Morning. The grid operator we talked to wants a patrol robot for its indoor switchgear rooms: a wheeled machine that drives round by itself, stops at set points, reads meters and finds hot spots with a normal and a thermal camera, and radios the pictures back. They run the robots themselves and pay for every repair. So their own electricians must be able to change the battery in five minutes without tools, and the whole set of cameras in twenty with ordinary hand tools. A dead robot has to be pushable. Plan on 200 a year, built for €16,000 each or less, cameras included.

The rooms are dry but dusty, with smooth floors and sills up to 15 mm. It must turn round in a 1.5 m aisle, stay within 650 mm wide and 1 m high wherever the cameras point, and weigh under 70 kg. Give it at least 0.8 m/s. Meters hang between 0.3 and 2.2 m up and are read from about 1 m away; some busbars are nearly overhead, say 80° up. It should swing from one cabinet row to the other in 4 s and come back to the same meter within 0.25°. People use these aisles, so work to ISO 3691-4, and have it standing within 300 mm from full speed. It will nudge things at 0.3 m/s; allow 340 N anywhere across the front. Their chargers suit 25.6 V packs. Reckon on 115 W average and 8 hours between charges, and let it dock by itself.

For making it, we have machining, sheet metal, welding, 3D printing and a paint line, plus suppliers for castings, forgings, extrusions, plastics, rubber, gears, circuit boards and catalogue parts. Use whatever suits.

## Design

**What the rooms ask for**

Eight hours at 115 W is 920 Wh. From a lens about 0.75 m up and 1 m away, a meter at 2.2 m needs 55° of upward tilt, and one at 0.3 m needs 24° down. My mass budget is 55 kg, but a tally of the pieces comes nearer 61 kg, so I use 61 for the loads.

**Turning in a 1.5 m aisle**

Car-like steering with a 0.5 m wheelbase and 40° of lock needs a circle of about 2.3 m. Four fixed driven wheels could turn on the spot, but they scrub their tyres and double the drives. I use two driven wheels in front and two castors behind. Turning about the axle, the rear corners sweep a circle of about 1.25 m.

On a rigid frame, a castor on a 15 mm sill would take about a third of the load off one driven wheel. Both castors therefore hang on one beam that rocks ±3°. They are 330 mm apart, so it follows a 17 mm difference.

**Getting over the sill**

The driven axle carries two thirds of the weight, about 400 N. A 250 mm wheel meets a 15 mm sill 59 mm ahead of its axle, so the pair needs 400 × 0.059 = 24 N m. Each 0.64 N m servo motor gives 0.64 × 40 × 0.88 = 22.5 N m through its planetary gearbox, or 45 for the pair. Pushing the castors over takes about 170 N; the wheels give 360 N. At 3,000 rpm the robot runs at 0.98 m/s. Climbing needs a grip of 0.54, which dusty floors must prove.

Each axle has its own two 6005 bearings, so the gearbox carries torque only. The rim reaches back over the housing. The tyre's centre is then only 10 mm outside the outer bearing's centre, which carries about 280 N.

**A low battery that comes out**

A 25.6 V, 40 Ah pack holds 1,024 Wh, or 8.9 hours. It lies on the floor of the frame and slides out under the rear skirt, between the castors, after two thumb screws and two plugs. A single middle castor would block that way.

The frame is a folded tub of 4.76 mm 5052 aluminium with a screwed deck. Frame and column come to about 12 kg. In 3 mm steel they would be about 22 kg, which uses up the whole 70 kg.

For a sill struck at full speed I allow 5 kN up on the castor hanger. The deck alone would see about 700 MPa across a 120 mm strip. Two 20 × 30 mm bars of 6061 carry this load to the tub's sides instead, at about 69 MPa at their threaded holes against a yield of 240. Two more such bars spread the column's foot across the deck.

**High meters without a lift**

A lifting mast would view high meters more squarely, but it adds guides, a drive and moving cables to the price and the repairs. A fixed column with a tilting head reaches every angle asked for. The column is 110 × 55 mm box profile with a 4 mm wall.

The cameras sit in two pods beside a central head. The pods' inner faces are 72 mm from the pan axis and the column's corners about 60, so pods pointing down can pan past it. The head's wide foot would be struck if it stood still, so it turns with the head.

Pan and tilt each have the same drive: a small stepper motor and a 50:1 worm set. At half its holding torque the motor gives 0.13 × 50 × 0.42 = 2.7 N m. Starting an 8 kg head in 0.2 s, with its mass about 0.11 m from the axis, takes 8 × 0.11² × 1.05 / 0.2 = 0.5 N m. A 5:1 belt would give about 0.65 N m and would not hold with the power off; the worm's 4.1° lead angle does.

Tooth play of 0.03 mm at a 25 mm radius is 0.07°. Up to 0.05 mm of worm end play brings the lost motion to 0.18°. A set screw sets the mesh and a shim sets the end play. Magnetic rings on the slow shafts read the true angles.

**Skins and shapes for 200 a year**

Injection moulds half a metre by three quarters would be paid off over only 200 pairs of shells a year. Both large shells are vacuum-formed ABS instead, with leaning walls and routed openings. The pedestal cover, scanner hood and head bezels are small enough to mould.

The frame's sheets are laser-cut and most are bent, so they need no tools of their own. A pod tube milled from solid would start as a block of nearly 7 kg, so pods and head are sawn from extruded profile and machined at their seats. The ball bearings' outer rings sit in turned or milled 6061. The side recesses and corner guards are printed in PA12.

**People in the aisle**

A safety scanner looks out through a slot in the front wall, with a foam bumper below it. Either one, or the stop button, removes the torque and closes both brakes. They give 2 × 16 N m / 0.125 m = 256 N, or 0.43 g. The centre of mass is about 169 mm behind the axle and 264 mm up, so the robot would tip at 0.64 g. From 0.98 m/s braking takes 114 mm; with the response time I estimate 230 mm.

The rear has no such scanner, so the safety relay limits the tail's sweep to 0.3 m/s.

The bumper's bar is 7.94 × 38 mm aluminium. A 340 N push before a tyre's outer edge acts 80 mm outside the tub's side and gives 27 N m, or 68 MPa. In the middle, where the bar spans 395 mm between the tub's sides, the same push gives up to 34 N m, or about 107 MPa across the 8 mm cable hole. The sheet yields at about 160.

**Wires that turn with the head**

Power, data and two camera links climb the column to an 18-way slip ring, so pan has no end. The tilt shaft has a 12 mm bore, and the camera plugs measure 11.2 mm over their corners, so finished leads pass through. Folds in the column let the head rise before it is unplugged. Motors, gearboxes, worm sets, bearings, castors, battery, cameras and cased electronics are bought.

**Building and mending it**

The tub is fitted out first, with drives from the sides, then the deck, castors and wheels. Column, electronics and shells follow. The head is built aside, dropped in and held by six screws; the battery goes in last.

The branch fuses and the controller's plugs sit behind the upper rear hatch. The upper shell lifts off six ball studs once the head is off and the shell's five leads are unplugged there. The deck is open above the two wheel drivers. A drive unit comes out once its wheel, four screws, three plugs and the brake wire are off. A pull knob lifts both brakes without current.

**Check against the brief**

- Width: met as drawn, 564 mm over the bumper. The tail measures 504 mm over its corner guards, which leaves its safety edge at most 73 mm a side.
- Height: met, about 875 mm with the pods tilted to their highest point.
- Turning in 1.5 m: met, about 1.25 m. A safety edge of the full 73 mm would put the tail's corners 325 mm out and 647 mm behind the axle, which makes 2 × √(325² + 647²) = 1,450 mm.
- Mass under 70 kg: met on the 61 kg tally; to be weighed.
- Speed: met, 0.98 m/s.
- 15 mm sills: torque and beam travel suffice; grip and shock are to be tested.
- Dust: gaskets guard the pods, but the body is open below and its fan has no filter. Whether the electronics need one must be worked out before release.
- Meter heights and 80° up: met, ±90° under control. Reading high dials at a slant is to be tested.
- Row to row in 4 s: met, 3 s at 60°/s plus short ramps.
- Return within 0.25°: 0.18° of lost motion; to be tested.
- Standing within 300 mm: 230 mm estimated; to be tested.
- ISO 3691-4: missed as long as the tail can pin a leg; the rest is to be assessed.
- 340 N across the front: the bar holds, with 107 MPa at most against 160; the foam, its bond and the front plate that holds the bar are to be tested.
- 25.6 V and 8 hours: met when new, 8.9 hours. Losing a tenth of the capacity uses up the margin. The controller must therefore call for a new pack before the old one falls to 920 / 25.6 = 36 Ah, which adds to the running costs.
- Docking: front contacts are fitted; to be tested.
- Battery in five minutes: no tools needed; to be timed. The castors must trail straight, as they leave 7 mm each side.
- Cameras in twenty minutes: the head comes off by six screws and its plug; to be timed.
- Pushable when dead: the brakes lift by hand; the effort is to be tested.
- €16,000: not costed yet; every piece must be priced before release. Formed shells, bent sheet, sawn profiles, a fixed column and one drive design for both head axes serve it.

Three weak spots stay open. The computer, the wheel drivers and the drive motors' plugs are reached only after head and upper shell come off; I must ask the operator, who pays for the repairs, whether that will do. The worm drives have no slip clutch, so a shove on the head loads their teeth. How hard a shove they stand must be worked out, and a clutch added if that is too little. The tail has sonars, but its only safety-rated guard is the speed limit, and in a narrow aisle it could pin a leg against a cabinet. The robot must not be released until a safety edge round the tail's back and sides stops both wheels at a touch; the model that follows has none yet.

The edge's place has to be worked out, as hatches, sonars and side recesses leave no level strip free for it but the 16 mm band under the upper shell. So has its depth. In a turn at full speed both brakes pull alike, so the tail swings on at 0.28 m/s until the slower wheel stands. That takes 0.04 s to respond and 0.18 s to brake from 0.74 m/s, or at least 60 mm of swing. The bumper's foam gives 45 of its 61 mm, so 73 mm of it would give only 54. The relay must therefore also allow less turning at speed, and it needs a second input for an edge.

design.py (build123d, millimetres) builds the pieces and their assembly, and ends with product, the parts list, where each made piece names the folder of its shop programs. Its other words: bodies: what moves as one, the first standing still; joins: how the copies of a body hold; joints: a tree, each at 0 in the pose drawn; holds_by: the pair that keeps a setting, or hand, or load; stops: copies that meet at the end of a range; couples: gears, screws, belts and cables; rolls: how it runs on the floor; cables: drawn only; order: each copy with the way it comes from, and how far; show: about six seconds of the product at work; along: threaded on before the wire is fixed; yearly: how many are made in a year; spec: the ratings, loads, sizes and flows of such a product; drives: what moves each axis; tools: tool points with their payload; unit: two parts of one bought reducer or screw. Part 1 of 5:

FILE: design.py
"""Indoor wheeled inspection robot: two driven wheels, two castors on a rocking beam, and a pan-tilt head with two camera pods.

The robot faces +y; its rear skirt is at y = 0.
"""
import functools
import math

from build123d import *


# ---- Axes
AXLE_Y, AXLE_Z = 572, 125
CASTOR_X, CASTOR_Y, PIVOT_Z, ROCK = 165, 104, 178, 3
MAST_Y, TILT_Z = 324, 744  # the mast is a fixed column
TILT_RANGE = 95  # to the stops; the controller keeps within 90
DRIVE_RATIO = 40

# ---- Lower shell, band and what is set into them
BODY_W, BODY_L = 500, 765  # at the height of the rear skirt
SKIRT_Z, REAR_SKIRT_Z, SKIRT_STEP_Y = 124, 144, 215
SIDE_DRAFT, END_DRAFT, CORNER_R = 2, 3, 14
LOWER_TOP, LOWER_EDGE_R, LOWER_OPEN_W, LOWER_OPEN_L = 326, 7, 396, 680
LOWER_WALL, UPPER_WALL = 3.14, 3.23  # what is left of 6 mm and 4 mm sheet after forming
ARCH_X, ARCH_R, ARCH_DRAFT, ARCH_EDGE_R, ARCH_ROOT_R, ARCH_OPEN_R = 276, 141, 8, 6, 8, 131
BAND_Z, BAND_H, BAND_W, BAND_LIP = 318, 16, 13, 1.5
SONAR_X, SONAR_V, SONAR_D, SONAR_BEZEL = 177, 53, 22, 38  # heights named V are measured up the wall from the rear skirt
HATCH_W, HATCH_V, HATCH_H, HATCH_R, HATCH_GAP = 258, 86, 86, 20, 0.8
HATCH_OPENING = (228, 64, 10, (0, 133))  # in the frame behind it: a hand reaches the fuses and plugs
HATCH_SCREWS = [(-122, 165), (122, 165), (-79, 94), (79, 94)]
FLAP_W, FLAP_H, FLAP_R = 222, 52, 10
FLAP_SCREWS = [(-104, 13), (104, 13), (0, 45)]
PANEL_W, PANEL_H, PANEL_DEEP = 248, 57, 1.2  # the sunk field round the lower hatch
SLOT_X, SLOT_W, SLOT_H = 135, 9, 36
SHELL_SCREW_X, SHELL_SCREW_V = 185, 21
PORT_Y, PORT_Z, PORT_W, PORT_H, PORT_R, PORT_DEEP, PORT_PITCH = 272, 204, 116, 48, 14, 20, 52
PORT_X, PORT_SCREW_PITCH, RELEASE_TRAVEL = 242.5, 96, 12  # the cups stand on the frame, clear of the shell
GUARD_X, GUARD_DROP, GUARD_LIP, GUARD_T = 146, 7, 4, 1.8
GUARD_BACK = 4.5  # its wall inside the skirt
DOCK_W, DOCK_Z, DOCK_H, DOCK_PITCH, PLATE_W, PLATE_H, PLATE_SEAT = 170, 139, 30, 36, 26, 22, 3.7  # charging contacts at the front
PLATE_SCREW_X, LUG_AT, LUG_T, LUG_REACH, LUG_H, LUG_WINDOW, WASHER_T = -7, (6, -3), 0.8, 7.5, 10, (10, 16, 4.5), 0.5  # one screw holds a plate, another clamps its lug
SCAN_Z, SCAN_SLOT = 174, (296, 20, 8)  # the safety scanner looks out through the front wall

# ---- Upper shell and what stands on it
UPPER_Z, UPPER_W, SHOULDER_LEAN, SHOULDER_R = BAND_Z + BAND_H, 486, 18, 10
CROWN = [(9, 320), (14, 334), (24, 344), (48, 356), (92, 374), (160, 394), (265, 413), (400, 424), (500, 424), (600, 414), (675, 394), (730, 363), (752, 334), (757, 320)]  # y, z
BLEND_OUT, BLEND_IN, WELL_DRAFT = 6, 3, 20
FIELD_W, FIELD_Y, FIELD_R, FIELD_H, FIELD_EDGE_R = 226, (195, 465), 20, 2.5, 12  # the raised field round the pedestal
WELL_Z, WELL_Y, WELL_L, WELL_W = 344, 68, 208, 38  # the well that holds stop button and lamp
ANTENNA_X, ANTENNA_Y, ANTENNA_H, ANTENNA_BASE_H = 171, 64, 227, 43
ANTENNA_WELL = (32, 32, 6)  # each stands in a square well
BUTTON_X, PANEL_D, PROBE_Y = 62, 16, 232
INSET = [(250, 0), (283, 37), (390, 50), (415, 50), (490, 47), (527, 0)]  # y, and height up the shoulder
INSET_LAP, INSET_T = 10, 3
CLEAT_X, CLEAT_YS, CLEAT_L = 210, (140, 215, 620), 30
STUD_NECK, STUD_BALL, STUD_COLLAR, STUD_HOLE, GROMMET_LIP = 7, 8.4, 1.5, 12, 2  # the upper shell snaps on by ball studs in rubber grommets
SCANNER_Y, SCANNER_D, SCANNER_Z, SCANNER_H, SCANNER_PITCH = 592, 88, 412, 85, 50
PLINTH_Z, PLINTH_D, PLINTH_DRAFT = 432, 152, 35
HOOD_D, HOOD_H, HOOD_WINDOW, HOOD_WALL_ANGLE, HOOD_FOOT_D, HOOD_FOOT_H, HOOD_SCREW_R = 102, 78, 53, 140, 124, 4, 58
PEDESTAL_W, PEDESTAL_L, PEDESTAL_STEP_Z, PEDESTAL_STEP, PEDESTAL_TOP = 160, 104, 492, 5, 529
PLASTIC_WALL, DRAFT, SHUT_OFF = 2.5, 1, 3  # the upright sides of pedestal, hood and top caps lean by DRAFT
ROOT_R = 1.5  # inside corners between moulded walls; the outside takes one wall more
WINDOW_LEAN = 3.5  # the sides of the hood's window, along which the mould's halves shut
LABEL_W, LABEL_H, LABEL_Z, LABEL_T = 70, 31, 457, 0.91
BOOT_W, BOOT_L, BOOT_STEPS, BOOT_RISE, BOOT_RUN = 138, 83, 5, 10, 2.8
BOOT_GRIP = 2  # its lip is this much smaller than the column

# ---- Frame
HEAVY, HEAVY_R, MEDIUM, MEDIUM_R, LIGHT, LIGHT_R = 4.76, 6, 3.04, 4, 1.9, 2  # stock sheet, and inside bend radii
TUB_X, TUB_Z, TUB_TOP, TUB_FLANGE, TUB_REAR, TUB_FRONT, FLOOR_REAR = 200, 68, 236, 36, 16, 749, 296
FLOOR_Z, DECK_Z = TUB_Z + HEAVY, TUB_TOP + HEAVY
DECK_REAR, DECK_FRONT, DECK_SCREW_X, DECK_SCREW_YS = 45, 722, 176, (540, 705)
DECK_BAY = (40, 636, 6)  # from this x and y the deck is open over each wheel driver, which lifts out there; corner radius
CROSS_BAR = (372, 20, 30)  # two under the hanger and two under the mast lead their loads to the tub's sides
BULKHEAD_Y, CROSS_FLANGE, CROSS_SCREW = 400, 36, 24
CROSS_PLAY = 0.4  # at each side of bulkhead and front plate, for the coats and the bends
BULKHEAD_Z, FRONT_PLATE_Z = (84, 222), (84, 156)
BULKHEAD_SCREW_ZS, FRONT_SCREW_ZS = (120, 200), (98, 134)
BRACKET_H, BRACKET_LEG, BRACKET_TAB, BRACKET_SCREWS = 26, 42, 28, (21, 35)
BEAM_L, BEAM_W, BEAM_CROWN, BEAM_END_Z, PIVOT_D, BUSH_D, PIVOT_L, PIVOT_BOSS_R = 430, 107.5, 80, 184, 12, 14, 120, 18  # 0.8 of end play in the hanger
RAIL_Z = 194.5  # the beam's ends meet the rails at ROCK degrees
HANGER_W, HANGER_L, HANGER_PITCH, MEMBER_THREAD = 150, PIVOT_L - 0.2, (100, 76), 14
BATTERY_W, BATTERY_L, BATTERY_H, BATTERY_REAR = 250, 325, 68, 208  # it slides out to the rear, between the castors and under the skirt
BATTERY_PLUG, PLUG_GRIP, PLUG_X, FUSE_X, TERMINAL_Z = (50, 30, 26), 0.04, 48, 98, 48  # on its rear face
TONGUE_W, TONGUE_Y, TONGUE_TIP_W, TONGUE_TIP_Y, LANE_W, LANE_Z = 260, 205, 110, 176, 156, 160  # the floor under it; the way of the leads above it
STRAP_W, STRAP_YS, STRAP_FOOT, STRAP_SCREW_X, STRAP_PITCH, STRAP_PLAY, PAD_T, PAD_GAP = 60, (330, 480), 23, 140, 36, 1, 3, 2  # the stops squeeze the foam by a third
STOP_W, STOP_LEG, STOP_PITCH, STOP_SCREW, SLOT_PLAY = 100, 30, 60, 21, 1.5
TRAY_W, TRAY_L, TRAY_AT, TRAY_LIP, MOUNT_H, MOUNT_PITCH = 140, 146, (-95, 475), 14, 15, (104, 128)
TRAY_Z = DECK_Z + MOUNT_H + LIGHT
STAND_TOP, STAND_L, STAND_SPLAY, STAND_FOOT = 100, 80, 20, 30
FAN_Y, FAN_W, FAN_H, FAN_PITCH, GUARD_WIRE = SCANNER_Y, 80, 25, 71.5, 1.5
GROMMETS, GROMMET_HOLE = [(0, 215), (135, MAST_Y), (0, 526)], 32
BUMPER_H, BUMPER_Z, BUMPER_SCREW_XS = 38, 101, (60, 170)
BAR_T, BAR_R, BAR_HALF, BAR_KNEE = 7.94, 12, 208, (234, 705)  # the bar's wings step back, and run on across both treads
BUMPER_W, BUMPER_SIDE_Y, BUMPER_NOSE_W, BUMPER_FRONT, BUMPER_R = 564, 776, 472, 818, 12  # bar and foam are wider than the tyres; the foam is 60 deep or more

# ---- Electric units: centre, size, and the pitch of their screws
COMPUTER = (TRAY_AT, (130, 110, 50), (100, 80))
SWITCH = ((-118, 200), (100, 80, 28), (60, 50))
RADIO = ((105, 185), (60, 80, 26), (44, 50))
SHELL_SOCKET = ((130, 98), (36, 24, 24), (24, 12))
RELAY = ((110, 455), (148, 70, 45), (80, 50))
SWITCH_PLUGS, RELAY_PLUGS = 6, (9, 4)  # the relay's on its front and rear
SAFETY_SCANNER, SAFETY_HEAD = ((0, 696), (80, 76, 48), (60, 36)), (66, 28)
DRIVER = ((98, 672), (118, 76, 34), (108, 50))
CONTACTOR_Y, CONTACTOR_D, CONTACTOR_H, CONTACTOR_PITCH = 636, 40, 58, 54
RESISTOR_Y, RESISTOR_PITCH = 700, (18.3, 19.8)
CONTROLLER = ((0, 95), (140, 100, 1.6), (130, 90))  # just inside the upper hatch, with its fuses along the rear edge
HEAD_BOARD = ((0, -26), (90, 150, 1.6), (80, 140))
STANDOFF_H, STANDOFF_STUD, PLUG_L, PLUG_PITCH, PLUG_Z = 8, 4.5, 14, 16, 14
SOCKET_ROW_X, SOCKET_ROW_Y = 58, 42
CONTROLLER_SOCKETS = {
    **{name: (-SOCKET_ROW_X, y) for name, y in (("left rear sonar", -24), ("lamp", -11), ("switch", 0), ("computer", 13), ("left front sonar", 28))},
    **{name: (SOCKET_ROW_X, y) for name, y in (("right rear sonar", -24), ("probe", -9), ("radio", 4), ("relay", 22))},
    **{name: (x, SOCKET_ROW_Y) for name, x in (("left driver", -51), ("fan", -39), ("battery data", -27), ("main switch", -14.5), ("battery", -3), ("head", 13), ("scanner", 29), ("right driver", 40), ("right front sonar", 54))}}
HEAD_SOCKETS = {**{name: (x, -68) for name, x in (("zoom camera", -24), ("fill lamp", -9), ("rear camera", 8), ("thermal camera", 24))},  # three rows just inside the rear cap
                **{name: (x, -55) for name, x in (("tilt encoder", -35), ("tilt motor", -20), ("supply", 0), ("pan motor", 20), ("pan encoder", 35))},
                "zoom link": (-24, -44), "thermal link": (24, -44)}
CAMERA_PLUG, LAMP_PLUG_Z = (10, 8, 5), -10  # JST PHD, 8 ways: 11.2 over its corners, so it passes a 12 mm bore, as do the slip ring's three plugs

# ---- Drive module, along its axle from the tub's outer face
MOTOR_W, MOTOR_PILOT, MOTOR_PCD, MOTOR_SHAFT, MOTOR_SHAFT_L = 60, 50, 70, 14, 30  # 60 mm servo flange, IEC 60072
GEARBOX_L, MOTOR_L, BRAKE_L, ENCODER_L, MOTOR_FLANGE = 78, 70, 29, 16, 8
LEVER_Z, LEVER_T, LEVER_W, LEVER_R = -MOTOR_L - 8, 4, 10, 55  # the ramp ring that lifts a brake off by hand
LEVER_TURN = math.degrees(RELEASE_TRAVEL / LEVER_R)
HOUSING_FLANGE_D, HOUSING_FLANGE, HOUSING_D, HOUSING_L, HOUSING_PITCH = 100, 8, 58, 53, (82, 30)
AXLE_BEARING, AXLE_SEAT_Z, SLEEVE_D = (25, 47, 12), 7, 30  # 6005
CIRCLIP_GROOVE, CIRCLIP_SLOT, CIRCLIP_T, SEAL_W = 49.5, 1.85, 1.75, 7  # DIN 472 47 x 1.75
HUB_D, HUB_Z, HUB_L, HUB_KEY, HUB_KEY_H, HUB_KEY_DEEP = 25, 55, 19, (8, 18), 7, 4  # DIN 6885 B 8 x 7 x 18: 33 MPa on the hub at the rated torque, 59 at the peak
TYRE_D, TYRE_W, TYRE_Z, TYRE_R = 2 * AXLE_Z, 66, 14, 14
RIM_D, RIM_INSET, RIM_WALL, SPOKES, SPOKE_DEEP, SPOKE_W = 180, 2, 6, 5, 7, 26

# ---- Castor, as sold
CASTOR_D, CASTOR_W, CASTOR_H, CASTOR_TRAIL, CASTOR_HUB, CASTOR_RACE, CASTOR_SHEET = 125, 37, 155, 38, 44, 64, 3
CASTOR_PLATE, CASTOR_PITCH = (100, 85), (80, 60)

# ---- Column
COLUMN_W, COLUMN_L, COLUMN_WALL, COLUMN_R = 110, 55, 4, 5
SEAT_WALL, SEAT_R, COLUMN_PLAY = 3, 7, 0.2  # both ends are milled out to take the spigots
COLUMN_FOOT, COLUMN_FOOT_PITCH, COLUMN_SPIGOT, COLUMN_SCREW = (150, 126, 10), (130, 106), 40, (30, 22)
COLUMN_CABLE_Z, COLUMN_CABLE_D = 345, 24
FOLDS, FOLD_X, FOLD_Z, FOLD_RISE = 4, 40, 385, 38  # the service loop of the head's cables

# ---- Head, from the point where pan and tilt axes cross
NECK_Z, PLUG_H, PLUG_LIP = -111, 57, 2
NECK_SCREWS = {-1: [(-16, -154), (16, -154), (0, -138)],
               1: [(-21, -146), (21, -146), (0, -132)]}  # the front three stand otherwise, so that the head fits one way only
FOOT_W, FOOT_Y, FOOT_Z, FOOT_T, FOOT_R, FOOT_BOSS_D, FOOT_PITCH, NOTCH_X = 140, (-60, 78), -108, 14, 16, 54, 84, 27
HEAD_W, SIDE_T, HEAD_WALL, HEAD_LEAN = 124, 7, 5, 7
SIDE_PLAY = 0.5  # the side plates end this far above the foot, so that their dowels alone place them
GASKET_T, GASKET = 0.5, 0.4  # dust gaskets as cut, and as squeezed
GASKET_Z = ((GASKET - GASKET_T) / 2, (GASKET + GASKET_T) / 2)
HEAD_Z, HEAD_STEP_Z, HEAD_TOP, HEAD_STEP_Y = FOOT_Z + FOOT_T, -30, 37, 95
HEAD_TOP_Y = HEAD_STEP_Y + (HEAD_TOP - HEAD_STEP_Z) * math.tan(math.radians(HEAD_LEAN))
HEAD_OUTLINE = [(-58, HEAD_Z), (78, HEAD_Z), (78, HEAD_STEP_Z), (HEAD_STEP_Y, HEAD_STEP_Z), (HEAD_TOP_Y, HEAD_TOP), (-HEAD_TOP_Y, HEAD_TOP), (-HEAD_STEP_Y, HEAD_STEP_Z), (-74, HEAD_STEP_Z)]
SIDE_SCREWS, SIDE_DOWELS = [(-52, -88.5), (60, -88.5), (-90, -24.5), (90, -24.5), (-96.5, 31.5), (96.5, 31.5)], [(-61, -60), (60, 31.5)]
COVER_H, COVER_PITCH, COVER_OPENING = 64, (98, 37), (82, 30)
TIE_X, TIE_Y, HEAD_CABLE_Y, HEAD_CABLE_D = 30, 86, -60, 25
TOP_H, TOP_R, TOP_WALL, TOP_FLOOR, TOP_Y, CAP_L, CAP_PITCH = 64, 15, 3, 5, (-104, 120), 40, (106, 41)
PANE_T, PANE_RIM, CAP_WALL, MODULE_PITCH = 2, 1.6, 3, 28
REAR_LENS_D, PILLAR_H, PILLAR_STUD = 14, CAP_L - CAP_WALL - PANE_T, 8  # four pillars hold each cap and take its pane's screws
POD_W, POD_Z, POD_GAP, POD_HALF, POD_LEAN, POD_TOP_R, POD_FOOT_R, POD_WALL, POD_PAD = 103, (-56, 60), 10, 99.5, 8, 42, 10, 3, 6
POD_X = HEAD_W / 2 + POD_GAP + POD_W / 2
POD_SCREWS, POD_CAP_T, POD_CAP_R, SPARE_PORT_Z = [(0, 53.5), (-44, -48.5), (44, -48.5)], 8, 3, 37
LENS_Z, WINDOW_D, WINDOW_T, VENT_D = 4, 60, 3, 12
POD_LAMP_Z = -40
ZOOM_CAMERA, THERMAL_CAMERA = (50, 60, -28, 70, 46), (46, 54, -24, 50, 42)  # wide, high, rear, front, lens
SLED_W, SLED_TOP, SLED_Z, SLED_FOOT, SLED_PITCH, CAMERA_PITCH = 50, 64, -26, 22, (32, 92), (32, 36)

# ---- Worm drives of pan and tilt, from the face that their carrier stands on
MODULE, WHEEL_TEETH, WHEEL_FACE, WHEEL_HUB_D, WHEEL_HUB_L, WHEEL_Z = 1, 50, 10, 35, 6, 16
WORM_CENTRES, WORM_Z, WORM_PITCH, WORM_L = 32, 27, 3.15, 22  # worm and wheel are bought as a matched set
WORM_HUB_D, WORM_PIN, WORM_PIN_Y = 11, (2, 10), -17
BACKLASH = 0.03  # off the wheel's teeth alone: 0.07 degrees
CARRIER_X, CARRIER_Y, CARRIER_BASE, CARRIER_H, CARRIER_FAR_H = (11, 22, 30, 53), (-32, -22, 26, 38), 8, 48, 40
CARRIER_SCREWS, READER_SCREWS = [(46, -14), (46, 18), (36, 2)], [(43, -27), (49.5, -27)]
CARRIER_DOWELS, CARRIER_DOWEL_IN, MESH_HOLE, MESH_SCREW_Z = [(32, 32), (44, -27)], 5, 4, 3  # a carrier swings on its first dowel; a set screw against the second sets the mesh
FAR_BEARING, FAR_Y, NEAR_BEARING, NEAR_Y, SET_SCREW_Y = (6, 15, 5), -28, (10, 19, 5), 31, 21  # 696 and 6800
WORM_SHIM = (NEAR_BEARING[0], 12, 0, 0.5)  # it lies on the inner ring alone; picked at assembly to leave the worm 0.05 of end play at most
STEPPER_W, STEPPER_L, STEPPER_PITCH, STEPPER_PILOT, STEPPER_SHAFT, STEPPER_SHAFT_L = 42.3, 34, 31, 22, 5, 24  # NEMA 17
SHAFT_D, SHAFT_BORE, KEY, NUT_D, NUT_H, RING_D, RING_H = 20, 12, (3, 10), 32, 6, 34, 8  # KM4 nut, M20 x 1; keys smaller than DIN 6885 gives for 20, as the shafts are hollow
PAN_BEARING, PAN_SEAT_Z, PAN_SPACER, PAN_SEAL_D = (30, 47, 9), -98, 7, 35  # 6906
SPINDLE_FLANGE_D, SPINDLE_FLANGE, SPINDLE_PCD, SPINDLE_END_D, SLIP_RING_D, SLIP_RING_Z, SLIP_RING_L = 44, 13, 35, 18, 22, -160, 33
TILT_BEARING, SIDE_BOSS_D, TILT_COLLAR_D, TILT_SEAL, TILT_WINDOW = (20, 37, 9), 46, 25, (26, 35), (15, 26, 11)  # 6904
SHIM = (SHAFT_D, 28, 0, 0.5)  # DIN 988; it keeps the tilt wheel's hub off the bearing's outer ring
SPRING_BORE, SPRING_D, SPRING_T, SPRING_H, SPRING_WAVES = 29.4, 36.6, 0.5, 2, 3  # a wave spring behind the right bearing, 3.5 high when free
TILT_PASSAGE = {-1: TILT_SEAL[1], 1: 30}  # between bearing and seal
POD_HUB_D, POD_HUB_PCD, POD_SPIGOT_D = 58, 46, 36
POD_SCREW_D, POD_SCREW_L, POD_SCREW_HEAD, POD_SCREW_HEXAGON = 16, 11, (30, 6), (24, 4.5)  # M16 x 1, bored as the shaft is
STOP_PIN, STOP_R, STOP_GROOVE = (4, 12), 24, (5.6, 3.5)  # a pin in each hub runs in a groove of the side plate
SIDE_X = HEAD_W / 2 - SIDE_T
SIDE_BOSS_L = WHEEL_Z - SHIM[3]
TILT_SEAT_X, POD_FACE_X = SIDE_X - SIDE_BOSS_L, HEAD_W / 2 + POD_GAP
TILT_NUT_X = POD_FACE_X + POD_PAD
PAN_BASE_Z = HEAD_Z + HEAD_WALL

# ---- Metric fasteners
PITCH = {3: 0.5, 4: 0.7, 5: 0.8, 6: 1, 8: 1.25, 10: 1.5}
CLEARANCE = {3: 3.4, 4: 4.5, 5: 5.5, 6: 6.6, 8: 9}
CAP_HEAD = {3: (5.5, 3, 2.5), 4: (7, 4, 3), 5: (8.5, 5, 4), 6: (10, 6, 5), 8: (13, 8, 6)}  # across, high, key
BUTTON_HEAD = {3: (5.7, 1.65, 2), 4: (7.6, 2.2, 2.5), 5: (9.5, 2.75, 3), 6: (10.5, 3.3, 4), 8: (14, 4.4, 5)}
CLINCH = {4: (5.4, 7.9, 2), 5: (6.4, 8.7, 2), 6: (8.7, 11, 4)}  # shank, body, high
LEAD_IN, SLIP, TIGHT, KEY_PLAY = 0.5, 0.02, 0.02, 0.02
KEY_SEAT, HUB_KEY_SEAT = (KEY[0] - TIGHT, KEY[1]), (HUB_KEY[0] - TIGHT, HUB_KEY[1] + HUB_KEY[0] + 0.5)  # DIN 6885, P9; the axle's seat runs out at its end

X, Y, Z = Vector(1, 0, 0), Vector(0, 1, 0), Vector(0, 0, 1)
ON = (Align.CENTER, Align.CENTER, Align.MIN)
UNDER = (Align.CENTER, Align.CENTER, Align.MAX)
CUT = Mode.SUBTRACT
SIDES = (-1, 1)


# ---- Modelling aids
def tan(degrees):
    return math.tan(math.radians(degrees))


def cos(degrees):
    return math.cos(math.radians(degrees))


def sin(degrees):
    return math.sin(math.radians(degrees))


def aim(point, way=Z, across=None):
    """A place at point whose z points along way."""
    return Location(Plane(point, x_dir=across, z_dir=way))


def grid(pitch, centre=(0, 0)):
    return [(centre[0] + i * pitch[0] / 2, centre[1] + j * pitch[1] / 2) for j in SIDES for i in SIDES]


def ring_of(diameter, count=4, start=45):
    return [(diameter / 2 * cos(start + 360 * k / count), diameter / 2 * sin(start + 360 * k / count)) for k in range(count)]


def level(points, z=0.0, way=Z):
    """Places at the height z, for screws whose heads look along way."""
    return [aim((x, y, z), way) for x, y in points]


def within(frame, places):
    return [frame * place for place in places]


def behind(places, depth):
    """The far ends of holes of that depth, looking the other way."""
    return [place * Location((0, 0, -depth), (180, 0, 0)) for place in places]


def lifted(places, height):
    return [place * Pos(0, 0, height) for place in places]


def block(xs, ys, zs, mode=Mode.ADD):
    with Locations((sum(xs) / 2, sum(ys) / 2, sum(zs) / 2)):
        Box(abs(xs[1] - xs[0]), abs(ys[1] - ys[0]), abs(zs[1] - zs[0]), mode=mode)


def disc(d, z0, z1, mode=Mode.ADD, at=(0, 0)):
    with Locations((*at, (z0 + z1) / 2)):
        Cylinder(d / 2, abs(z1 - z0), mode=mode)


def rounded(width, length, radius, at=(0, 0)):
    with BuildSketch() as sketch:
        with Locations(at):
            RectangleRounded(width, length, radius)
    return sketch.sketch


def outline(points, radius=0.0):
    with BuildSketch() as sketch:
        Polygon(*points, align=None)
        if radius:
            fillet(sketch.vertices(), radius)
    return sketch.sketch


def prism(sketch, start, end, plane=Plane.XY, mode=Mode.ADD):
    """Extrudes a flat sketch on plane from one offset to another."""
    plane = Plane(plane) if isinstance(plane, Location) else plane
    extrude(plane.offset(start) * sketch, amount=end - start, dir=plane.z_dir, mode=mode)


def drafted(width, length, radius, z0, z1, mode=Mode.ADD, at=(0, 0)):
    """A rounded block of that size at z0, which narrows by the mould's draft toward z1."""
    less = abs(z1 - z0) * tan(DRAFT)
    loft([Pos(0, 0, z0) * rounded(width, length, radius, at), Pos(0, 0, z1) * rounded(width - 2 * less, length - 2 * less, radius - less, at)], ruled=True, mode=mode)


def turned(profile, mode=Mode.ADD):
    """Revolves a profile of (diameter, z) about z."""
    revolve(Plane.XZ * outline([(d / 2, z) for d, z in profile]), Axis.Z, mode=mode)


def bore(places, d, depth):
    with Locations(*places):
        Cylinder(d / 2, depth, align=UNDER, mode=CUT)


def clear(places, size, depth):
    bore(places, CLEARANCE[size], depth)


def tap(places, size, depth):
    """A blind thread, drilled three pitches deeper."""
    bore(places, size, depth)
    bore(places, round(size - PITCH[size] + 0.01, 1), depth + 3 * PITCH[size])


def countersink(places, size, depth):
    """For ISO 10642 heads."""
    clear(places, size, depth)
    with Locations(*places):
        Cone(size / 2, 1.12 * size, 0.62 * size, align=UNDER, mode=CUT)


def mouth(places, d, size=LEAD_IN):
    """The lead-in chamfer of a bore."""
    with Locations(*places):
        Cone(d / 2 - size, d / 2 + size, 2 * size, align=UNDER, mode=CUT)


def key_seat(place, width, length, depth):
    with BuildSketch(Plane(place)) as seat:
        SlotOverall(length, width)
    extrude(seat.sketch, amount=-depth, mode=CUT)


def hub_keyway(width, floor, z0, z1):
    """DIN 6885: the hub is a close sliding fit over its key."""
    block((0, floor), [s * (width + KEY_PLAY) / 2 for s in SIDES], (z0, z1), CUT)


def slotted(places, size, depth):
    """Screw holes that let a piece be set along the x of each place."""
    for place in places:
        key_seat(place, CLEARANCE[size], CLEARANCE[size] + 2 * SLOT_PLAY, depth)


def bent(line, thickness, radius):
    """The section of a bent sheet: one face runs through the corners of line, and the metal lies to its left."""
    points = [Vector(*p) for p in line]
    normals = [(b - a).normalized().rotate(Axis.Z, 90) for a, b in zip(points, points[1:])]
    pairs = list(zip([normals[0], *normals], [*normals, normals[-1]]))
    others = [p + (m + n) * (thickness / (1 + m.dot(n))) for p, (m, n) in zip(points, pairs)]
    with BuildSketch() as section:
        Polygon(*points, *others[::-1], align=None)
        for p, q, (m, n) in list(zip(points, others, pairs))[1:-1]:
            outer, inner = (p, q) if m.cross(n).Z > 0 else (q, p)
            fillet(section.vertices().sort_by_distance(inner)[0], radius)
            fillet(section.vertices().sort_by_distance(outer)[0], radius + thickness)
    return section.sketch


@functools.cache
def crown_line(inset=0.0):
    """The upper shell's line from rear to front, in y and z."""
    line = Edge.make_spline([Vector(y, z) for y, z in CROWN])
    if not inset:
        return line
    steps = [(1 - cos(180 * k / 60)) / 2 for k in range(61)]
    return Edge.make_spline([line @ s + (line % s).rotate(Axis.Z, -90) * inset for s in steps])


def on_field(x, y):
    """A place on the upper shell's raised field, looking out of it."""
    line = crown_line()
    point = line.intersect(Edge.make_line((y, 0), (y, 1000))).vertices()[0]
    along = line.tangent_at(Vector(point))
    return aim((x, y, point.Y), (0, -along.Y, along.X), X) * Pos(0, 0, FIELD_H)


# ---- Frames that pieces are placed on, and the screws that two pieces share
ALONG_Y = Plane((0, 0, 0), X, -Y)  # sketches in x and z; offsets run toward -y
REAR_WALL = aim((0, 0, REAR_SKIRT_Z), (0, -cos(END_DRAFT), sin(END_DRAFT)), X)
FRONT_WALL = aim((0, BODY_L, REAR_SKIRT_Z), (0, cos(END_DRAFT), sin(END_DRAFT)), -X)
PORT_WALLS = {s: aim((s * (BODY_W / 2 - (PORT_Z - REAR_SKIRT_Z) * tan(SIDE_DRAFT)), PORT_Y, PORT_Z), (s * cos(SIDE_DRAFT), 0, sin(SIDE_DRAFT)), s * Y) for s in SIDES}
PORTS = {s: aim((s * PORT_X, PORT_Y, PORT_Z), s * X, s * Y) for s in SIDES}
SHOULDER = {s: aim((s * UPPER_W / 2, 0, UPPER_Z), (cos(SHOULDER_LEAN), 0, s * sin(SHOULDER_LEAN)), Y) for s in SIDES}  # z looks toward +x on both
DRIVE = {s: aim((s * TUB_X, AXLE_Y, AXLE_Z), s * X, s * Y) for s in SIDES}
HEAD = Pos(0, MAST_Y, TILT_Z)
MEMBERS = [Pos(0, CASTOR_Y + s * HANGER_PITCH[1] / 2, TUB_TOP - HEAVY) for s in SIDES]
BEARERS = [Pos(0, MAST_Y + s * COLUMN_FOOT_PITCH[1] / 2, DECK_Z + CROSS_BAR[2]) for s in SIDES]
COLUMN = Pos(0, MAST_Y, DECK_Z + CROSS_BAR[2] + COLUMN_FOOT[2])
COLUMN_H = TILT_Z + NECK_Z - PLUG_LIP - COLUMN.position.Z
PAN_BASE, TILT_BASE = Pos(0, 0, PAN_BASE_Z), aim((-SIDE_X, 0, 0), X, -Z)
WORM = aim((WORM_CENTRES, 0, WORM_Z), Y, -X)
COVER = aim((0, -HEAD_STEP_Y, HEAD_STEP_Z), (0, -cos(HEAD_LEAN), -sin(HEAD_LEAN)), X) * Pos(0, COVER_H / 2 + 0.5)
POD_END = {s: aim((0, s * POD_HALF, 0), (0, s * cos(POD_LEAN), -sin(POD_LEAN)), -s * X) for s in SIDES}
TOP_END = {s: aim((0, y, HEAD_TOP + TOP_H / 2), s * Y, -s * X) for s, y in zip(SIDES, TOP_Y)}
BRACKETS = [wall * Location((s * SHELL_SCREW_X, SHELL_SCREW_V, -LOWER_WALL), (0, 0, 90 - 90 * s)) for wall in (REAR_WALL, FRONT_WALL) for s in SIDES]
BATTERY_Y, BATTERY_FRONT, BATTERY_TOP = BATTERY_REAR + BATTERY_L / 2, BATTERY_REAR + BATTERY_L, FLOOR_Z + BATTERY_H
STRAPS = [Pos(0, y, FLOOR_Z) for y in STRAP_YS]
FRONT_STOP, REAR_STOP = Pos(0, BATTERY_FRONT + PAD_GAP, FLOOR_Z), Location((0, BATTERY_REAR, FLOOR_Z), (0, 0, 180))
LEVER_X, WIRE_Z = TUB_X - GEARBOX_L + LEVER_Z, AXLE_Z + LEVER_R
STAND_H = SCANNER_Z - DECK_Z
STAND_X = STAND_TOP / 2 + STAND_H * tan(STAND_SPLAY)

SONAR_PLACES = [wall * Pos(s * SONAR_X, SONAR_V) for wall in (REAR_WALL, FRONT_WALL) for s in SIDES]
SHELL_SCREWS = lifted(BRACKETS, LOWER_WALL)
STUD_PLACES = [Location((s * CLEAT_X, y, LOWER_TOP), (0, 0, 90 - 90 * s)) for s in SIDES for y in CLEAT_YS]
CLEAT_PLACES = lifted(STUD_PLACES, GROMMET_LIP + STUD_COLLAR)
ANTENNA_PLACES = level([(s * ANTENNA_X, ANTENNA_Y) for s in SIDES], WELL_Z)
STOP_PLACE, LAMP_PLACE, PROBE_PLACE = Pos(BUTTON_X, WELL_Y, WELL_Z), Pos(-BUTTON_X, WELL_Y, WELL_Z), on_field(0, PROBE_Y)
HOOD_SCREWS = level(ring_of(2 * HOOD_SCREW_R, 3, -90), 0, -Z)
BRACKET_LEG_X = TUB_X + MEDIUM - SHELL_SCREW_X
BRACKET_HOLES = [aim((BRACKET_LEG_X, 0, -z), X, Z) for z in BRACKET_SCREWS]
DECK_SCREWS = level([(s * DECK_SCREW_X, y) for s in SIDES for y in DECK_SCREW_YS], DECK_Z)
BULKHEAD_SCREWS = [aim((s * TUB_X, BULKHEAD_Y - CROSS_SCREW, z), s * X) for s in SIDES for z in BULKHEAD_SCREW_ZS]
FRONT_SCREWS = [aim((s * TUB_X, TUB_FRONT - CROSS_SCREW, z), s * X) for s in SIDES for z in FRONT_SCREW_ZS]
BAR_END_HOLES, MEMBER_HOLES, BEARER_HOLES = [level([(s * x, 0) for s in SIDES]) for x in (DECK_SCREW_X, HANGER_PITCH[0] / 2, COLUMN_FOOT_PITCH[0] / 2)]
HANGER_SCREWS, MEMBER_SCREWS = [[bar * place for bar in MEMBERS for place in lifted(holes, 2 * HEAVY)] for holes in (MEMBER_HOLES, BAR_END_HOLES)]
MAST_NUTS, BEARER_SCREWS = [[bar * place for bar in BEARERS for place in lifted(holes, -CROSS_BAR[2])] for holes in (BEARER_HOLES, BAR_END_HOLES)]
CASTOR_BOLTS = level([p for s in SIDES for p in grid(CASTOR_PITCH, (s * CASTOR_X, CASTOR_Y))], CASTOR_H, -Z)
STRAP_HOLES = level(grid((2 * STRAP_SCREW_X, STRAP_PITCH)))
STOP_HOLES = [aim((s * STOP_PITCH / 2, STOP_SCREW, 0), Z, Y) for s in SIDES]
STRAP_SCREWS = [strap * place for strap in STRAPS for place in STRAP_HOLES]
STOP_SCREWS = within(FRONT_STOP, STOP_HOLES) + within(REAR_STOP, STOP_HOLES)
PORT_HOLES = level([(s * PORT_SCREW_PITCH / 2, 0) for s in SIDES], -PORT_DEEP)
PORT_SCREWS = [PORTS[s] * place for s in SIDES for place in PORT_HOLES]
PORT_LEG = PORT_X - PORT_DEEP - TUB_X
WIRE_PLACES = [aim((s * LEVER_X, BULKHEAD_Y, WIRE_Z), Y) for s in SIDES]
DRIVER_SCREWS = level([p for s in SIDES for p in grid(DRIVER[2], (s * DRIVER[0][0], DRIVER[0][1]))], FLOOR_Z)
CONTACTOR_SCREWS = level([(0, CONTACTOR_Y + s * CONTACTOR_PITCH / 2) for s in SIDES], FLOOR_Z)
RESISTOR_HOLES = level(grid(RESISTOR_PITCH)[::3])
RESISTOR_SCREWS = within(Pos(0, RESISTOR_Y, FLOOR_Z), RESISTOR_HOLES)
MOUNT_PLACES = level(grid(MOUNT_PITCH, TRAY_AT), DECK_Z)
TRAY_SCREWS = level(grid(COMPUTER[2], TRAY_AT), TRAY_Z)
UNIT_SCREWS = level([p for at, _, pitch in (SWITCH, RADIO, SHELL_SOCKET) for p in grid(pitch, at)], DECK_Z)
RELAY_SCREWS = level(grid(RELAY[2], RELAY[0]), DECK_Z)
SAFETY_SCANNER_SCREWS = level(grid(SAFETY_SCANNER[2], SAFETY_SCANNER[0]), DECK_Z)
CONTROLLER_SCREWS = level(grid(CONTROLLER[2], CONTROLLER[0]), DECK_Z)
FAN_SCREWS = level(grid((FAN_PITCH, FAN_PITCH), (0, FAN_Y)), DECK_Z)
STAND_SCREWS = level(grid((2 * round(STAND_X + 0.65 * STAND_FOOT), STAND_L - 30), (0, SCANNER_Y)), DECK_Z)
SCANNER_SCREWS = level(grid((SCANNER_PITCH, SCANNER_PITCH), (0, SCANNER_Y)), SCANNER_Z)
COLUMN_FOOT_SCREWS = level(grid(COLUMN_FOOT_PITCH))
COLUMN_SCREWS = [aim((i * COLUMN_SCREW[0], s * COLUMN_L / 2, COLUMN_SCREW[1]), s * Y) for s in SIDES for i in SIDES]
DOCK = aim((0, TUB_FRONT, DOCK_Z), Y, -X)
DOCK_T = BODY_L - TUB_FRONT
DOCK_PLATES = level([((k - 1.5) * DOCK_PITCH, 0) for k in range(4)], DOCK_T)
PLATE_SCREWS, PLATE_LUGS = [[place * Pos(*at) for place in DOCK_PLATES] for at in ((PLATE_SCREW_X, 0), LUG_AT)]
DOCK_SCREWS = level([(s * (DOCK_W / 2 - 8), 0) for s in SIDES], DOCK_T)
BUMPER = aim((0, TUB_FRONT, BUMPER_Z), Y, -X)
BUMPER_SCREWS = within(BUMPER, level([(s * x, 0) for s in SIDES for x in BUMPER_SCREW_XS]))
DOCK_NUTS = within(DOCK, lifted(DOCK_SCREWS, -DOCK_T))
HOUSING_SCREWS = level(grid(HOUSING_PITCH), HOUSING_FLANGE)
GEARBOX_SCREWS = level(ring_of(MOTOR_PCD), HOUSING_FLANGE)
NECK_PLACES = [aim((x, s * COLUMN_L / 2, z), s * Y) for s in SIDES for x, z in NECK_SCREWS[s]]
SLIP_RING_SCREW = aim((0, SLIP_RING_D / 2, SLIP_RING_Z + 8), Y)
SPINDLE_SCREWS = level(ring_of(SPINDLE_PCD), NECK_Z - PLUG_H, -Z)
FOOT_SCREWS = level(grid((FOOT_PITCH, FOOT_PITCH)), FOOT_Z, -Z)
CARRIER_HOLES = level(CARRIER_SCREWS, 0, -Z)
CARRIER_PINS = level(CARRIER_DOWELS, 0, -Z)
MESH_SCREW = aim((CARRIER_X[3], CARRIER_DOWELS[1][1], MESH_SCREW_Z), X)
STEPPER_SCREWS = within(WORM, level(grid((STEPPER_PITCH, STEPPER_PITCH)), CARRIER_Y[2], -Z))
SIDE_PLACES = {s: [aim((s * HEAD_W / 2, y, z), s * X) for y, z in SIDE_SCREWS] for s in SIDES}
DOWEL_PLACES = {s: [aim((s * SIDE_X, y, z), s * X) for y, z in SIDE_DOWELS] for s in SIDES}
COVER_SCREWS = level(grid(COVER_PITCH))
TIE_SCREWS = level(grid((2 * TIE_X, 2 * TIE_Y)), HEAD_STEP_Z, -Z)
HEAD_BOARD_SCREWS = level(grid(HEAD_BOARD[2], HEAD_BOARD[0]), HEAD_TOP, -Z)
CAP_SCREWS = level(grid(CAP_PITCH))
MODULE_SCREWS = level([(s * MODULE_PITCH / 2, 0) for s in SIDES], 0, -Z)
POD_CAP_SCREWS = level([(x, z / cos(POD_LEAN)) for x, z in POD_SCREWS])
POD_HUB = aim((-POD_X, 0, 0), X, -Z)  # in a pod: z runs out along the tilt shaft, x points down
POD_HUB_SCREWS = level(ring_of(POD_HUB_PCD), POD_FACE_X)
SLED_SCREWS = level(grid(SLED_PITCH), POD_Z[0], -Z)
CAMERA_SCREWS = level(grid(CAMERA_PITCH), SLED_Z)


# ---- Shells
def lower_plan(z, inset=0.0):
    """The lower shell's outline at the height z."""
    rise = z - REAR_SKIRT_Z
    with BuildSketch(Plane.XY.offset(z)) as plan:
        with Locations((0, BODY_L / 2)):
            RectangleRounded(BODY_W - 2 * (inset + rise * tan(SIDE_DRAFT)), BODY_L - 2 * (inset + rise * tan(END_DRAFT)), CORNER_R - inset)
    return plan.sketch


def arch_section(x, inset, foot):
    """Across the wheel arch at x: a half circle on legs that spread as the ends of the shell do."""
    r = ARCH_R - inset + (ARCH_X - x) * tan(ARCH_DRAFT)
    y, z = r * cos(END_DRAFT), AXLE_Z + r * sin(END_DRAFT)
    spread = y + (z - foot) * tan(END_DRAFT)
    with BuildSketch(Plane.YZ.offset(x)) as section:
        with BuildLine():
            ThreePointArc((AXLE_Y - y, z), (AXLE_Y, AXLE_Z + r), (AXLE_Y + y, z))
            Polyline((AXLE_Y + y, z), (AXLE_Y + spread, foot), (AXLE_Y - spread, foot), (AXLE_Y - y, z))
        make_face()
    return section.sketch


@functools.cache
def lower_form(inset=0.0, foot=SKIRT_Z):
    """The lower shell as a solid, from the height foot up; with inset, the room inside it."""
    low = foot - 20
    sections = [arch_section(x, inset, low) for x in (ARCH_X - 45, ARCH_X + 5)]
    plans = [lower_plan(low - 5, inset), lower_plan(LOWER_TOP - inset, inset)]
    with BuildPart() as arch:
        loft(sections)
        split(bisect_by=Plane((ARCH_X - inset, 0, AXLE_Z), z_dir=(cos(SIDE_DRAFT), 0, sin(SIDE_DRAFT))), keep=Keep.BOTTOM)
        fillet([e for e in arch.faces().sort_by(Axis.X)[-1].edges() if e.center().Z > low + 1], ARCH_EDGE_R - inset)
    with BuildPart() as form:
        loft(plans)
        fillet(form.faces().sort_by(Axis.Z)[-1].edges(), LOWER_EDGE_R - inset)
        add([arch.part, arch.part.mirror(Plane.YZ)])
        seam = form.edges(Select.NEW)
        fillet([e for e in seam if e.center().Z > low + 1], ARCH_ROOT_R + inset)
        split(bisect_by=Plane.XY.offset(foot), keep=Keep.TOP)
    return form.part


def crown_section(inset=0.0):
    line = crown_line(inset)
    with BuildSketch() as section:
        with BuildLine():
            add(line)
            Line(line @ 1, line @ 0)
        make_face()
    return section.sketch


def well(x, y, length, width, radius, inset):
    """The drafted room of a well in the upper shell."""
    grow = inset * tan(45 - WELL_DRAFT / 2)
    with BuildPart() as room:
        with BuildSketch(Plane.XY.offset(WELL_Z - inset)):
            with Locations((x, y)):
                RectangleRounded(length + 2 * grow, width + 2 * grow, radius + grow)
        extrude(amount=60, taper=-WELL_DRAFT)
        fillet(room.faces().sort_by(Axis.Z)[0].edges(), BLEND_IN + inset)
    return room.part


@functools.cache
def upper_form(inset=0.0, foot=UPPER_Z):
    """The upper shell as a solid, from the height foot up; with inset, the room inside it."""
    wells = [well(0, WELL_Y, WELL_L, WELL_W, 12, inset), *[well(s * ANTENNA_X, ANTENNA_Y, *ANTENNA_WELL, inset) for s in SIDES]]
    with BuildPart() as plinth:
        top = PLINTH_D / 2 - inset * tan(45 - PLINTH_DRAFT / 2)
        with Locations(Location((0, SCANNER_Y, PLINTH_Z - inset), (0, 0, 90))):
            Cone(top + 75 * tan(PLINTH_DRAFT), top, 75, align=UNDER)
        fillet(plinth.faces().sort_by(Axis.Z)[-1].edges(), BLEND_OUT - inset)
    with BuildPart() as field:
        prism(crown_section(inset - FIELD_H), -BODY_W, BODY_W, Plane.YZ)
        prism(rounded(FIELD_W - 2 * inset, FIELD_Y[1] - FIELD_Y[0] - 2 * inset, FIELD_R - inset, (0, sum(FIELD_Y) / 2)), UPPER_Z, PLINTH_Z, mode=Mode.INTERSECT)
        fillet(field.faces().sort_by(Axis.Z)[-1].edges(), FIELD_EDGE_R - inset)
    with BuildPart() as form:
        prism(crown_section(inset), -BODY_W, BODY_W, Plane.YZ)
        for s in SIDES:
            normal = Vector(s * cos(SHOULDER_LEAN), 0, sin(SHOULDER_LEAN))
            split(bisect_by=Plane(Vector(s * UPPER_W / 2, 0, UPPER_Z) - normal * inset, z_dir=normal), keep=Keep.BOTTOM)
        split(bisect_by=Plane.XY.offset(UPPER_Z - 10), keep=Keep.TOP)
        fillet(form.edges().sort_by(SortBy.LENGTH)[-2:], SHOULDER_R - inset)
        add(wells, mode=CUT)
        fillet(form.edges(Select.NEW), BLEND_OUT - inset)
        add(plinth.part)
        fillet(form.edges(Select.NEW), BLEND_OUT + inset)
        add(field.part)
        fillet(form.edges(Select.NEW), BLEND_IN + inset)
        split(bisect_by=Plane.XY.offset(foot), keep=Keep.TOP)
    return form.part


def hatch_outline(grow=0.0):
    with BuildSketch() as sketch:
        with Locations((0, HATCH_V + HATCH_H / 2)):
            Rectangle(HATCH_W + 2 * grow, HATCH_H + 2 * grow)
        fillet(sketch.vertices().group_by(Axis.Y)[-1], 3 + grow)
        fillet(sketch.vertices().group_by(Axis.Y)[0], HATCH_R + grow)
    return sketch.sketch


def notch(width, height, radius, x=0.0):
    """An opening that rises from the rear skirt's edge."""
    return rounded(width, height + 20, radius, (x, height / 2 - 10))


def rear_openings():
    return [hatch_outline(HATCH_GAP), notch(FLAP_W + 2 * HATCH_GAP, FLAP_H + HATCH_GAP, FLAP_R + HATCH_GAP), *[notch(SLOT_W, SLOT_H, 3.5, s * SLOT_X) for s in SIDES]]


def front_openings():
    """Round the charging contacts, and before the safety scanner."""
    return [rounded(DOCK_W + 4, DOCK_H + 24, 4, (0, DOCK_Z - REAR_SKIRT_Z - 10)), rounded(*SCAN_SLOT, (0, SCAN_Z - REAR_SKIRT_Z))]


def top_opening():
    return rounded(LOWER_OPEN_W, LOWER_OPEN_L, 20, (0, BODY_L / 2))


def wheel_opening():
    with BuildSketch() as opening:
        with Locations((AXLE_Y, AXLE_Z - 20)):
            SlotCenterToCenter(40, 2 * ARCH_OPEN_R, rotation=90)
    return opening.sketch


def upright(wall):
    """The plane through a drafted wall's origin, without the draft."""
    plane = Plane(wall)
    return Plane(plane.origin, plane.x_dir, plane.x_dir.cross(Z))


def make_lower_shell():
    with BuildPart() as shell:
        add(lower_form())
        add(lower_form(LOWER_WALL, SKIRT_Z - 14), mode=CUT)
        prism(top_opening(), LOWER_TOP - 10, LOWER_TOP + 1, mode=CUT)
        block((-BODY_W, BODY_W), (-10, SKIRT_STEP_Y), (0, REAR_SKIRT_Z), CUT)
        prism(wheel_opening(), -BODY_W, BODY_W, Plane.YZ, CUT)
        for sketch in rear_openings():
            prism(sketch, -20, 2, upright(REAR_WALL), CUT)
        prism(notch(PANEL_W, PANEL_H, 6), -PANEL_DEEP, 1, REAR_WALL, CUT)
        for sketch in front_openings():
            prism(sketch, -20, 2, upright(FRONT_WALL), CUT)
        for wall in PORT_WALLS.values():
            prism(rounded(PORT_W, PORT_H, PORT_R), -8, 2, upright(wall), CUT)
        bore(lifted(SONAR_PLACES, 1), SONAR_D + 0.5, 8)
        clear(lifted(SHELL_SCREWS, 1), 4, 8)
        bore(lifted(STUD_PLACES, 1), STUD_HOLE, 8)
    return shell.part


def inset_outline(grow, foot, lean=0):
    """The dark field on the shoulder, carried on down to foot; with the shoulder's lean, as it is seen from the side."""
    corners = [(y, v * cos(lean)) for y, v in INSET]
    (y0, _), (y1, v1), *_, (y3, v3), (y4, _) = corners
    with BuildSketch() as sketch:
        Polygon((y0 - 40 * (y1 - y0) / v1, -40), (y4 + 40 * (y4 - y3) / v3, -40), *corners[-2:0:-1], align=None)
        fillet([v for v in sketch.vertices() if v.Y > 0], 10)
        if grow:
            offset(amount=grow)
        split(bisect_by=Plane((0, foot, 0), z_dir=Y))
    return sketch.sketch


def column_opening():
    return rounded(COLUMN_W + 8, COLUMN_L + 8, COLUMN_R + 4, (0, MAST_Y))

def make_upper_shell():
    with BuildPart() as shell:
        add(upper_form())
        add(upper_form(UPPER_WALL, UPPER_Z - 6), mode=CUT)
        prism(column_opening(), UPPER_Z, PEDESTAL_TOP, mode=CUT)
        disc(SCANNER_D + 3, UPPER_Z, PEDESTAL_TOP, CUT, (0, SCANNER_Y))
        for s in SIDES:
            prism(Pos(0, UPPER_Z) * inset_outline(0, -8, SHOULDER_LEAN), s * (UPPER_W / 2 - 22), s * (UPPER_W / 2 + 2), Plane.YZ, CUT)
        bore(lifted([*ANTENNA_PLACES, STOP_PLACE, LAMP_PLACE], 1), PANEL_D + 0.5, 6)
        bore(lifted([PROBE_PLACE], 1), 12.2, 6)
        clear(within(Pos(0, SCANNER_Y, PLINTH_Z - 5), HOOD_SCREWS), 3, 6)
    return shell.part


def make_band():
    """EPDM edge profile, cut to length and joined to a ring."""
    with BuildPart() as band:
        extrude(lower_plan(BAND_Z, -BAND_LIP), amount=BAND_H)
        fillet(band.faces().sort_by(Axis.Z)[-1].edges(), 1)
        extrude(lower_plan(BAND_Z, BAND_W - BAND_LIP), amount=BAND_H, mode=CUT)
        extrude(lower_plan(BAND_Z), amount=LOWER_TOP - BAND_Z, mode=CUT)
    return band.part


def make_shoulder_inset():
    with BuildPart() as inset:
        prism(inset_outline(INSET_LAP, 2.4), 0, INSET_T)
    return inset.part


def make_shell_cleat():
    """Bonded inside the upper shell's shoulder; it carries a ball stud."""
    def wall(z):
        return UPPER_W / 2 - UPPER_WALL / cos(SHOULDER_LEAN) - (CLEAT_PLACES[0].position.Z + z - UPPER_Z) * tan(SHOULDER_LEAN) - CLEAT_X, z
    with BuildPart() as cleat:
        prism(bent([(-11, 0), (15, 0), wall(18), wall(40)], LIGHT, LIGHT_R), -CLEAT_L / 2, CLEAT_L / 2, ALONG_Y)
        disc(CLINCH[5][0], 0, LIGHT, CUT)
    return cleat.part


def make_hatch_frame():
    """Bonded behind the rear wall; both hatches are screwed to it."""
    top, low = HATCH_V + HATCH_H, SLOT_X - SLOT_W / 2 - 3
    wide = HATCH_W / 2 + 14
    with BuildPart() as frame:
        prism(outline([(-low, 2), (low, 2), (low, SLOT_H + 8), (wide, SLOT_H + 28), (wide, top + 1), (-wide, top + 1), (-wide, SLOT_H + 28), (-low, SLOT_H + 8)], 3), 0, MEDIUM)
        prism(rounded(*HATCH_OPENING), 0, MEDIUM, mode=CUT)
        prism(rounded(FLAP_W - 32, FLAP_H - 24, 6, (0, FLAP_H / 2 - 2)), 0, MEDIUM, mode=CUT)
        bore(level(HATCH_SCREWS + FLAP_SCREWS, MEDIUM), CLINCH[4][0], MEDIUM)
    return frame.part


def make_upper_hatch():
    with BuildPart() as hatch:
        prism(hatch_outline(), 0, MEDIUM)
        clear(level(HATCH_SCREWS, MEDIUM), 4, MEDIUM)
    return hatch.part


def make_lower_hatch():
    with BuildPart() as hatch:
        with BuildSketch() as sketch:
            Rectangle(FLAP_W, FLAP_H, align=(Align.CENTER, Align.MIN))
            fillet(sketch.vertices().group_by(Axis.Y)[-1], FLAP_R)
            fillet(sketch.vertices().group_by(Axis.Y)[0], 2)
        extrude(amount=LIGHT)
        clear(level(FLAP_SCREWS, LIGHT), 4, LIGHT)
    return hatch.part


def make_port_cup():
    """The recess in each side: main switch and socket of the hand charger on the left, brake release and reset button on the right."""
    with BuildPart() as cup:
        prism(rounded(PORT_W + 20, PORT_H + 20, PORT_R + 10), -PLASTIC_WALL, 0)
        prism(rounded(PORT_W + 2 * PLASTIC_WALL, PORT_H + 2 * PLASTIC_WALL, PORT_R + PLASTIC_WALL), -PORT_DEEP - PLASTIC_WALL, 0)
        prism(rounded(PORT_W, PORT_H, PORT_R), -PORT_DEEP, 0, mode=CUT)
        with Locations(*PORT_HOLES):
            Cylinder(6, PORT_LEG, align=UNDER)
        clear(PORT_HOLES, 4, PORT_LEG)
        bore(level([(s * PORT_PITCH / 2, 0) for s in SIDES], -PORT_DEEP), PANEL_D + 0.4, PLASTIC_WALL)
    return cup.part


def corner_guard(s):
    """A channel on the skirt's edge, round a rear corner."""
    def strip(outer, inner, z0, z1, mode):
        with BuildSketch() as plan:
            add(Pos(0, 0, -REAR_SKIRT_Z) * lower_plan(REAR_SKIRT_Z, outer))
            add(Pos(0, 0, -REAR_SKIRT_Z) * lower_plan(REAR_SKIRT_Z, inner), mode=CUT)
        prism(plan.sketch, z0, z1, mode=mode)
    with BuildPart() as guard:
        strip(-GUARD_T, LOWER_WALL + GUARD_BACK + 0.4, -GUARD_DROP, GUARD_LIP, Mode.ADD)
        strip(-0.1, LOWER_WALL + 0.4, 0, GUARD_LIP, CUT)
        block((s * GUARD_X, s * BODY_W), (-10, SKIRT_STEP_Y - 1), (-20, 20), Mode.INTERSECT)
    return guard.part


def make_left_corner_guard():
    return corner_guard(-1)


def make_right_corner_guard():
    return corner_guard(1)


PEDESTAL_FOOT_Z = 410


def pedestal_form(inset=0.0, foot=PEDESTAL_FOOT_Z):
    """The pedestal as a solid; with inset, the room inside it."""
    def plan(z, less):
        less += inset + (z - LABEL_Z) * tan(DRAFT)
        return Pos(0, 0, z) * rounded(PEDESTAL_W - 2 * less, PEDESTAL_L - 2 * less, 12 + PEDESTAL_STEP - less, (0, MAST_Y))
    step, outer_r = PEDESTAL_STEP_Z - 0.4 * inset, ROOT_R + PLASTIC_WALL - inset
    plans = [plan(foot, 0), plan(step, 0), plan(step + PEDESTAL_STEP, PEDESTAL_STEP), plan(PEDESTAL_TOP - inset, PEDESTAL_STEP)]
    with BuildPart() as form:
        loft(plans, ruled=True)
        for z, radius in ((step, outer_r), (step + PEDESTAL_STEP, ROOT_R + inset), (PEDESTAL_TOP - inset, outer_r)):
            fillet(form.edges().filter_by_position(Axis.Z, z - 0.01, z + 0.01), radius)
    return form.part


def make_pedestal_cover():
    with BuildPart() as cover:
        add(pedestal_form())
        add(pedestal_form(PLASTIC_WALL, PEDESTAL_FOOT_Z - 5), mode=CUT)
        prism(crown_section(-FIELD_H), -BODY_W, BODY_W, Plane.YZ, CUT)
        drafted(COLUMN_W + 2, COLUMN_L + 2, COLUMN_R, PEDESTAL_TOP - 5, PEDESTAL_TOP, CUT, (0, MAST_Y))
    return cover.part


def make_name_plate():
    with BuildPart() as plate:
        prism(rounded(LABEL_W, LABEL_H, 2), 0, LABEL_T)
    return plate.part


def boot_form(inset=0.0):
    """The stepped boot as a solid; with inset, the room inside it."""
    with BuildPart() as form:
        for k in range(BOOT_STEPS - bool(inset)):
            less = k * BOOT_RUN + inset
            prism(rounded(BOOT_W - 2 * less, BOOT_L - 2 * less, 10 - k / 2 - inset), max(0, k * BOOT_RISE - inset), (k + 1) * BOOT_RISE - inset)
            if not inset:
                fillet(form.faces().sort_by(Axis.Z)[-1].edges(), 1.5)
        if inset:
            prism(rounded(COLUMN_W - BOOT_GRIP, COLUMN_L - BOOT_GRIP, COLUMN_R), 0, BOOT_STEPS * BOOT_RISE)
    return form.part


def make_neck_boot():
    """Bonded on the pedestal; its top step wipes the column."""
    with BuildPart() as boot:
        add(boot_form())
        add(boot_form(PLASTIC_WALL), mode=CUT)
    return boot.part


def hood_diameter(z):
    return HOOD_D + 2 * (HOOD_WINDOW - z) * tan(DRAFT)


def hood_room():
    """The room inside the hood, with the scanner's window; the window's side leans so that the mould's halves meet there."""
    x, y = HOOD_D * sin(HOOD_WALL_ANGLE / 2), HOOD_D * cos(HOOD_WALL_ANGLE / 2)
    roof = HOOD_H - PLASTIC_WALL
    with BuildPart() as inside:
        turned([(0, roof), (hood_diameter(roof) - 2 * PLASTIC_WALL, roof), (hood_diameter(0) - 2 * PLASTIC_WALL, 0), (HOOD_FOOT_D, 0), (HOOD_FOOT_D, -1), (0, -1)])
        fillet(inside.edges().filter_by(GeomType.CIRCLE).sort_by_distance((0, 0, 0))[0], ROOT_R + PLASTIC_WALL)
    with BuildPart() as room:
        turned([(0, HOOD_WINDOW), (HOOD_D, HOOD_WINDOW), (HOOD_D + 2 * HOOD_WINDOW * tan(SHUT_OFF), 0), (0, 0)])
        extrude(outline([(0, 0), (x, -y), (x, HOOD_D), (-x, HOOD_D), (-x, -y)]), amount=HOOD_WINDOW, taper=WINDOW_LEAN, mode=Mode.INTERSECT)
        add(inside.part)
        fillet(room.faces().sort_by(Axis.Z)[-1].edges(), 1)
    return room.part


def make_scanner_hood():
    with BuildPart() as hood:
        turned([(0, HOOD_H), (hood_diameter(HOOD_H), HOOD_H), (hood_diameter(HOOD_FOOT_H), HOOD_FOOT_H), (HOOD_FOOT_D - 3, HOOD_FOOT_H), (HOOD_FOOT_D - 0.1, HOOD_FOOT_H - 1.4), (HOOD_FOOT_D, 0), (0, 0)])
        fillet(hood.faces().sort_by(Axis.Z)[-1].edges(), 3)
        fillet(hood.edges().filter_by(GeomType.CIRCLE).sort_by_distance((0, 0, HOOD_FOOT_H))[0], ROOT_R)
        with Locations(*[place.position for place in HOOD_SCREWS]):
            Cone(3.9, 3.6, HOOD_FOOT_H + 3, align=ON)
        add(hood_room(), mode=CUT)
        bore(HOOD_SCREWS, 4, 5.5)
    return hood.part


# ---- Frame
def floor_tongue():
    """The floor runs on under the battery, between the castors' sweeps."""
    half = [(TONGUE_W / 2, FLOOR_REAR), (TONGUE_W / 2, TONGUE_Y), (TONGUE_TIP_W / 2, TONGUE_Y), (TONGUE_TIP_W / 2, TONGUE_TIP_Y)]
    with BuildSketch() as tongue:
        Polygon(*half, *[(-x, y) for x, y in half[::-1]], align=None)
        fillet([v for v in tongue.vertices() if v.Y < FLOOR_REAR], 6)
    return tongue.sketch
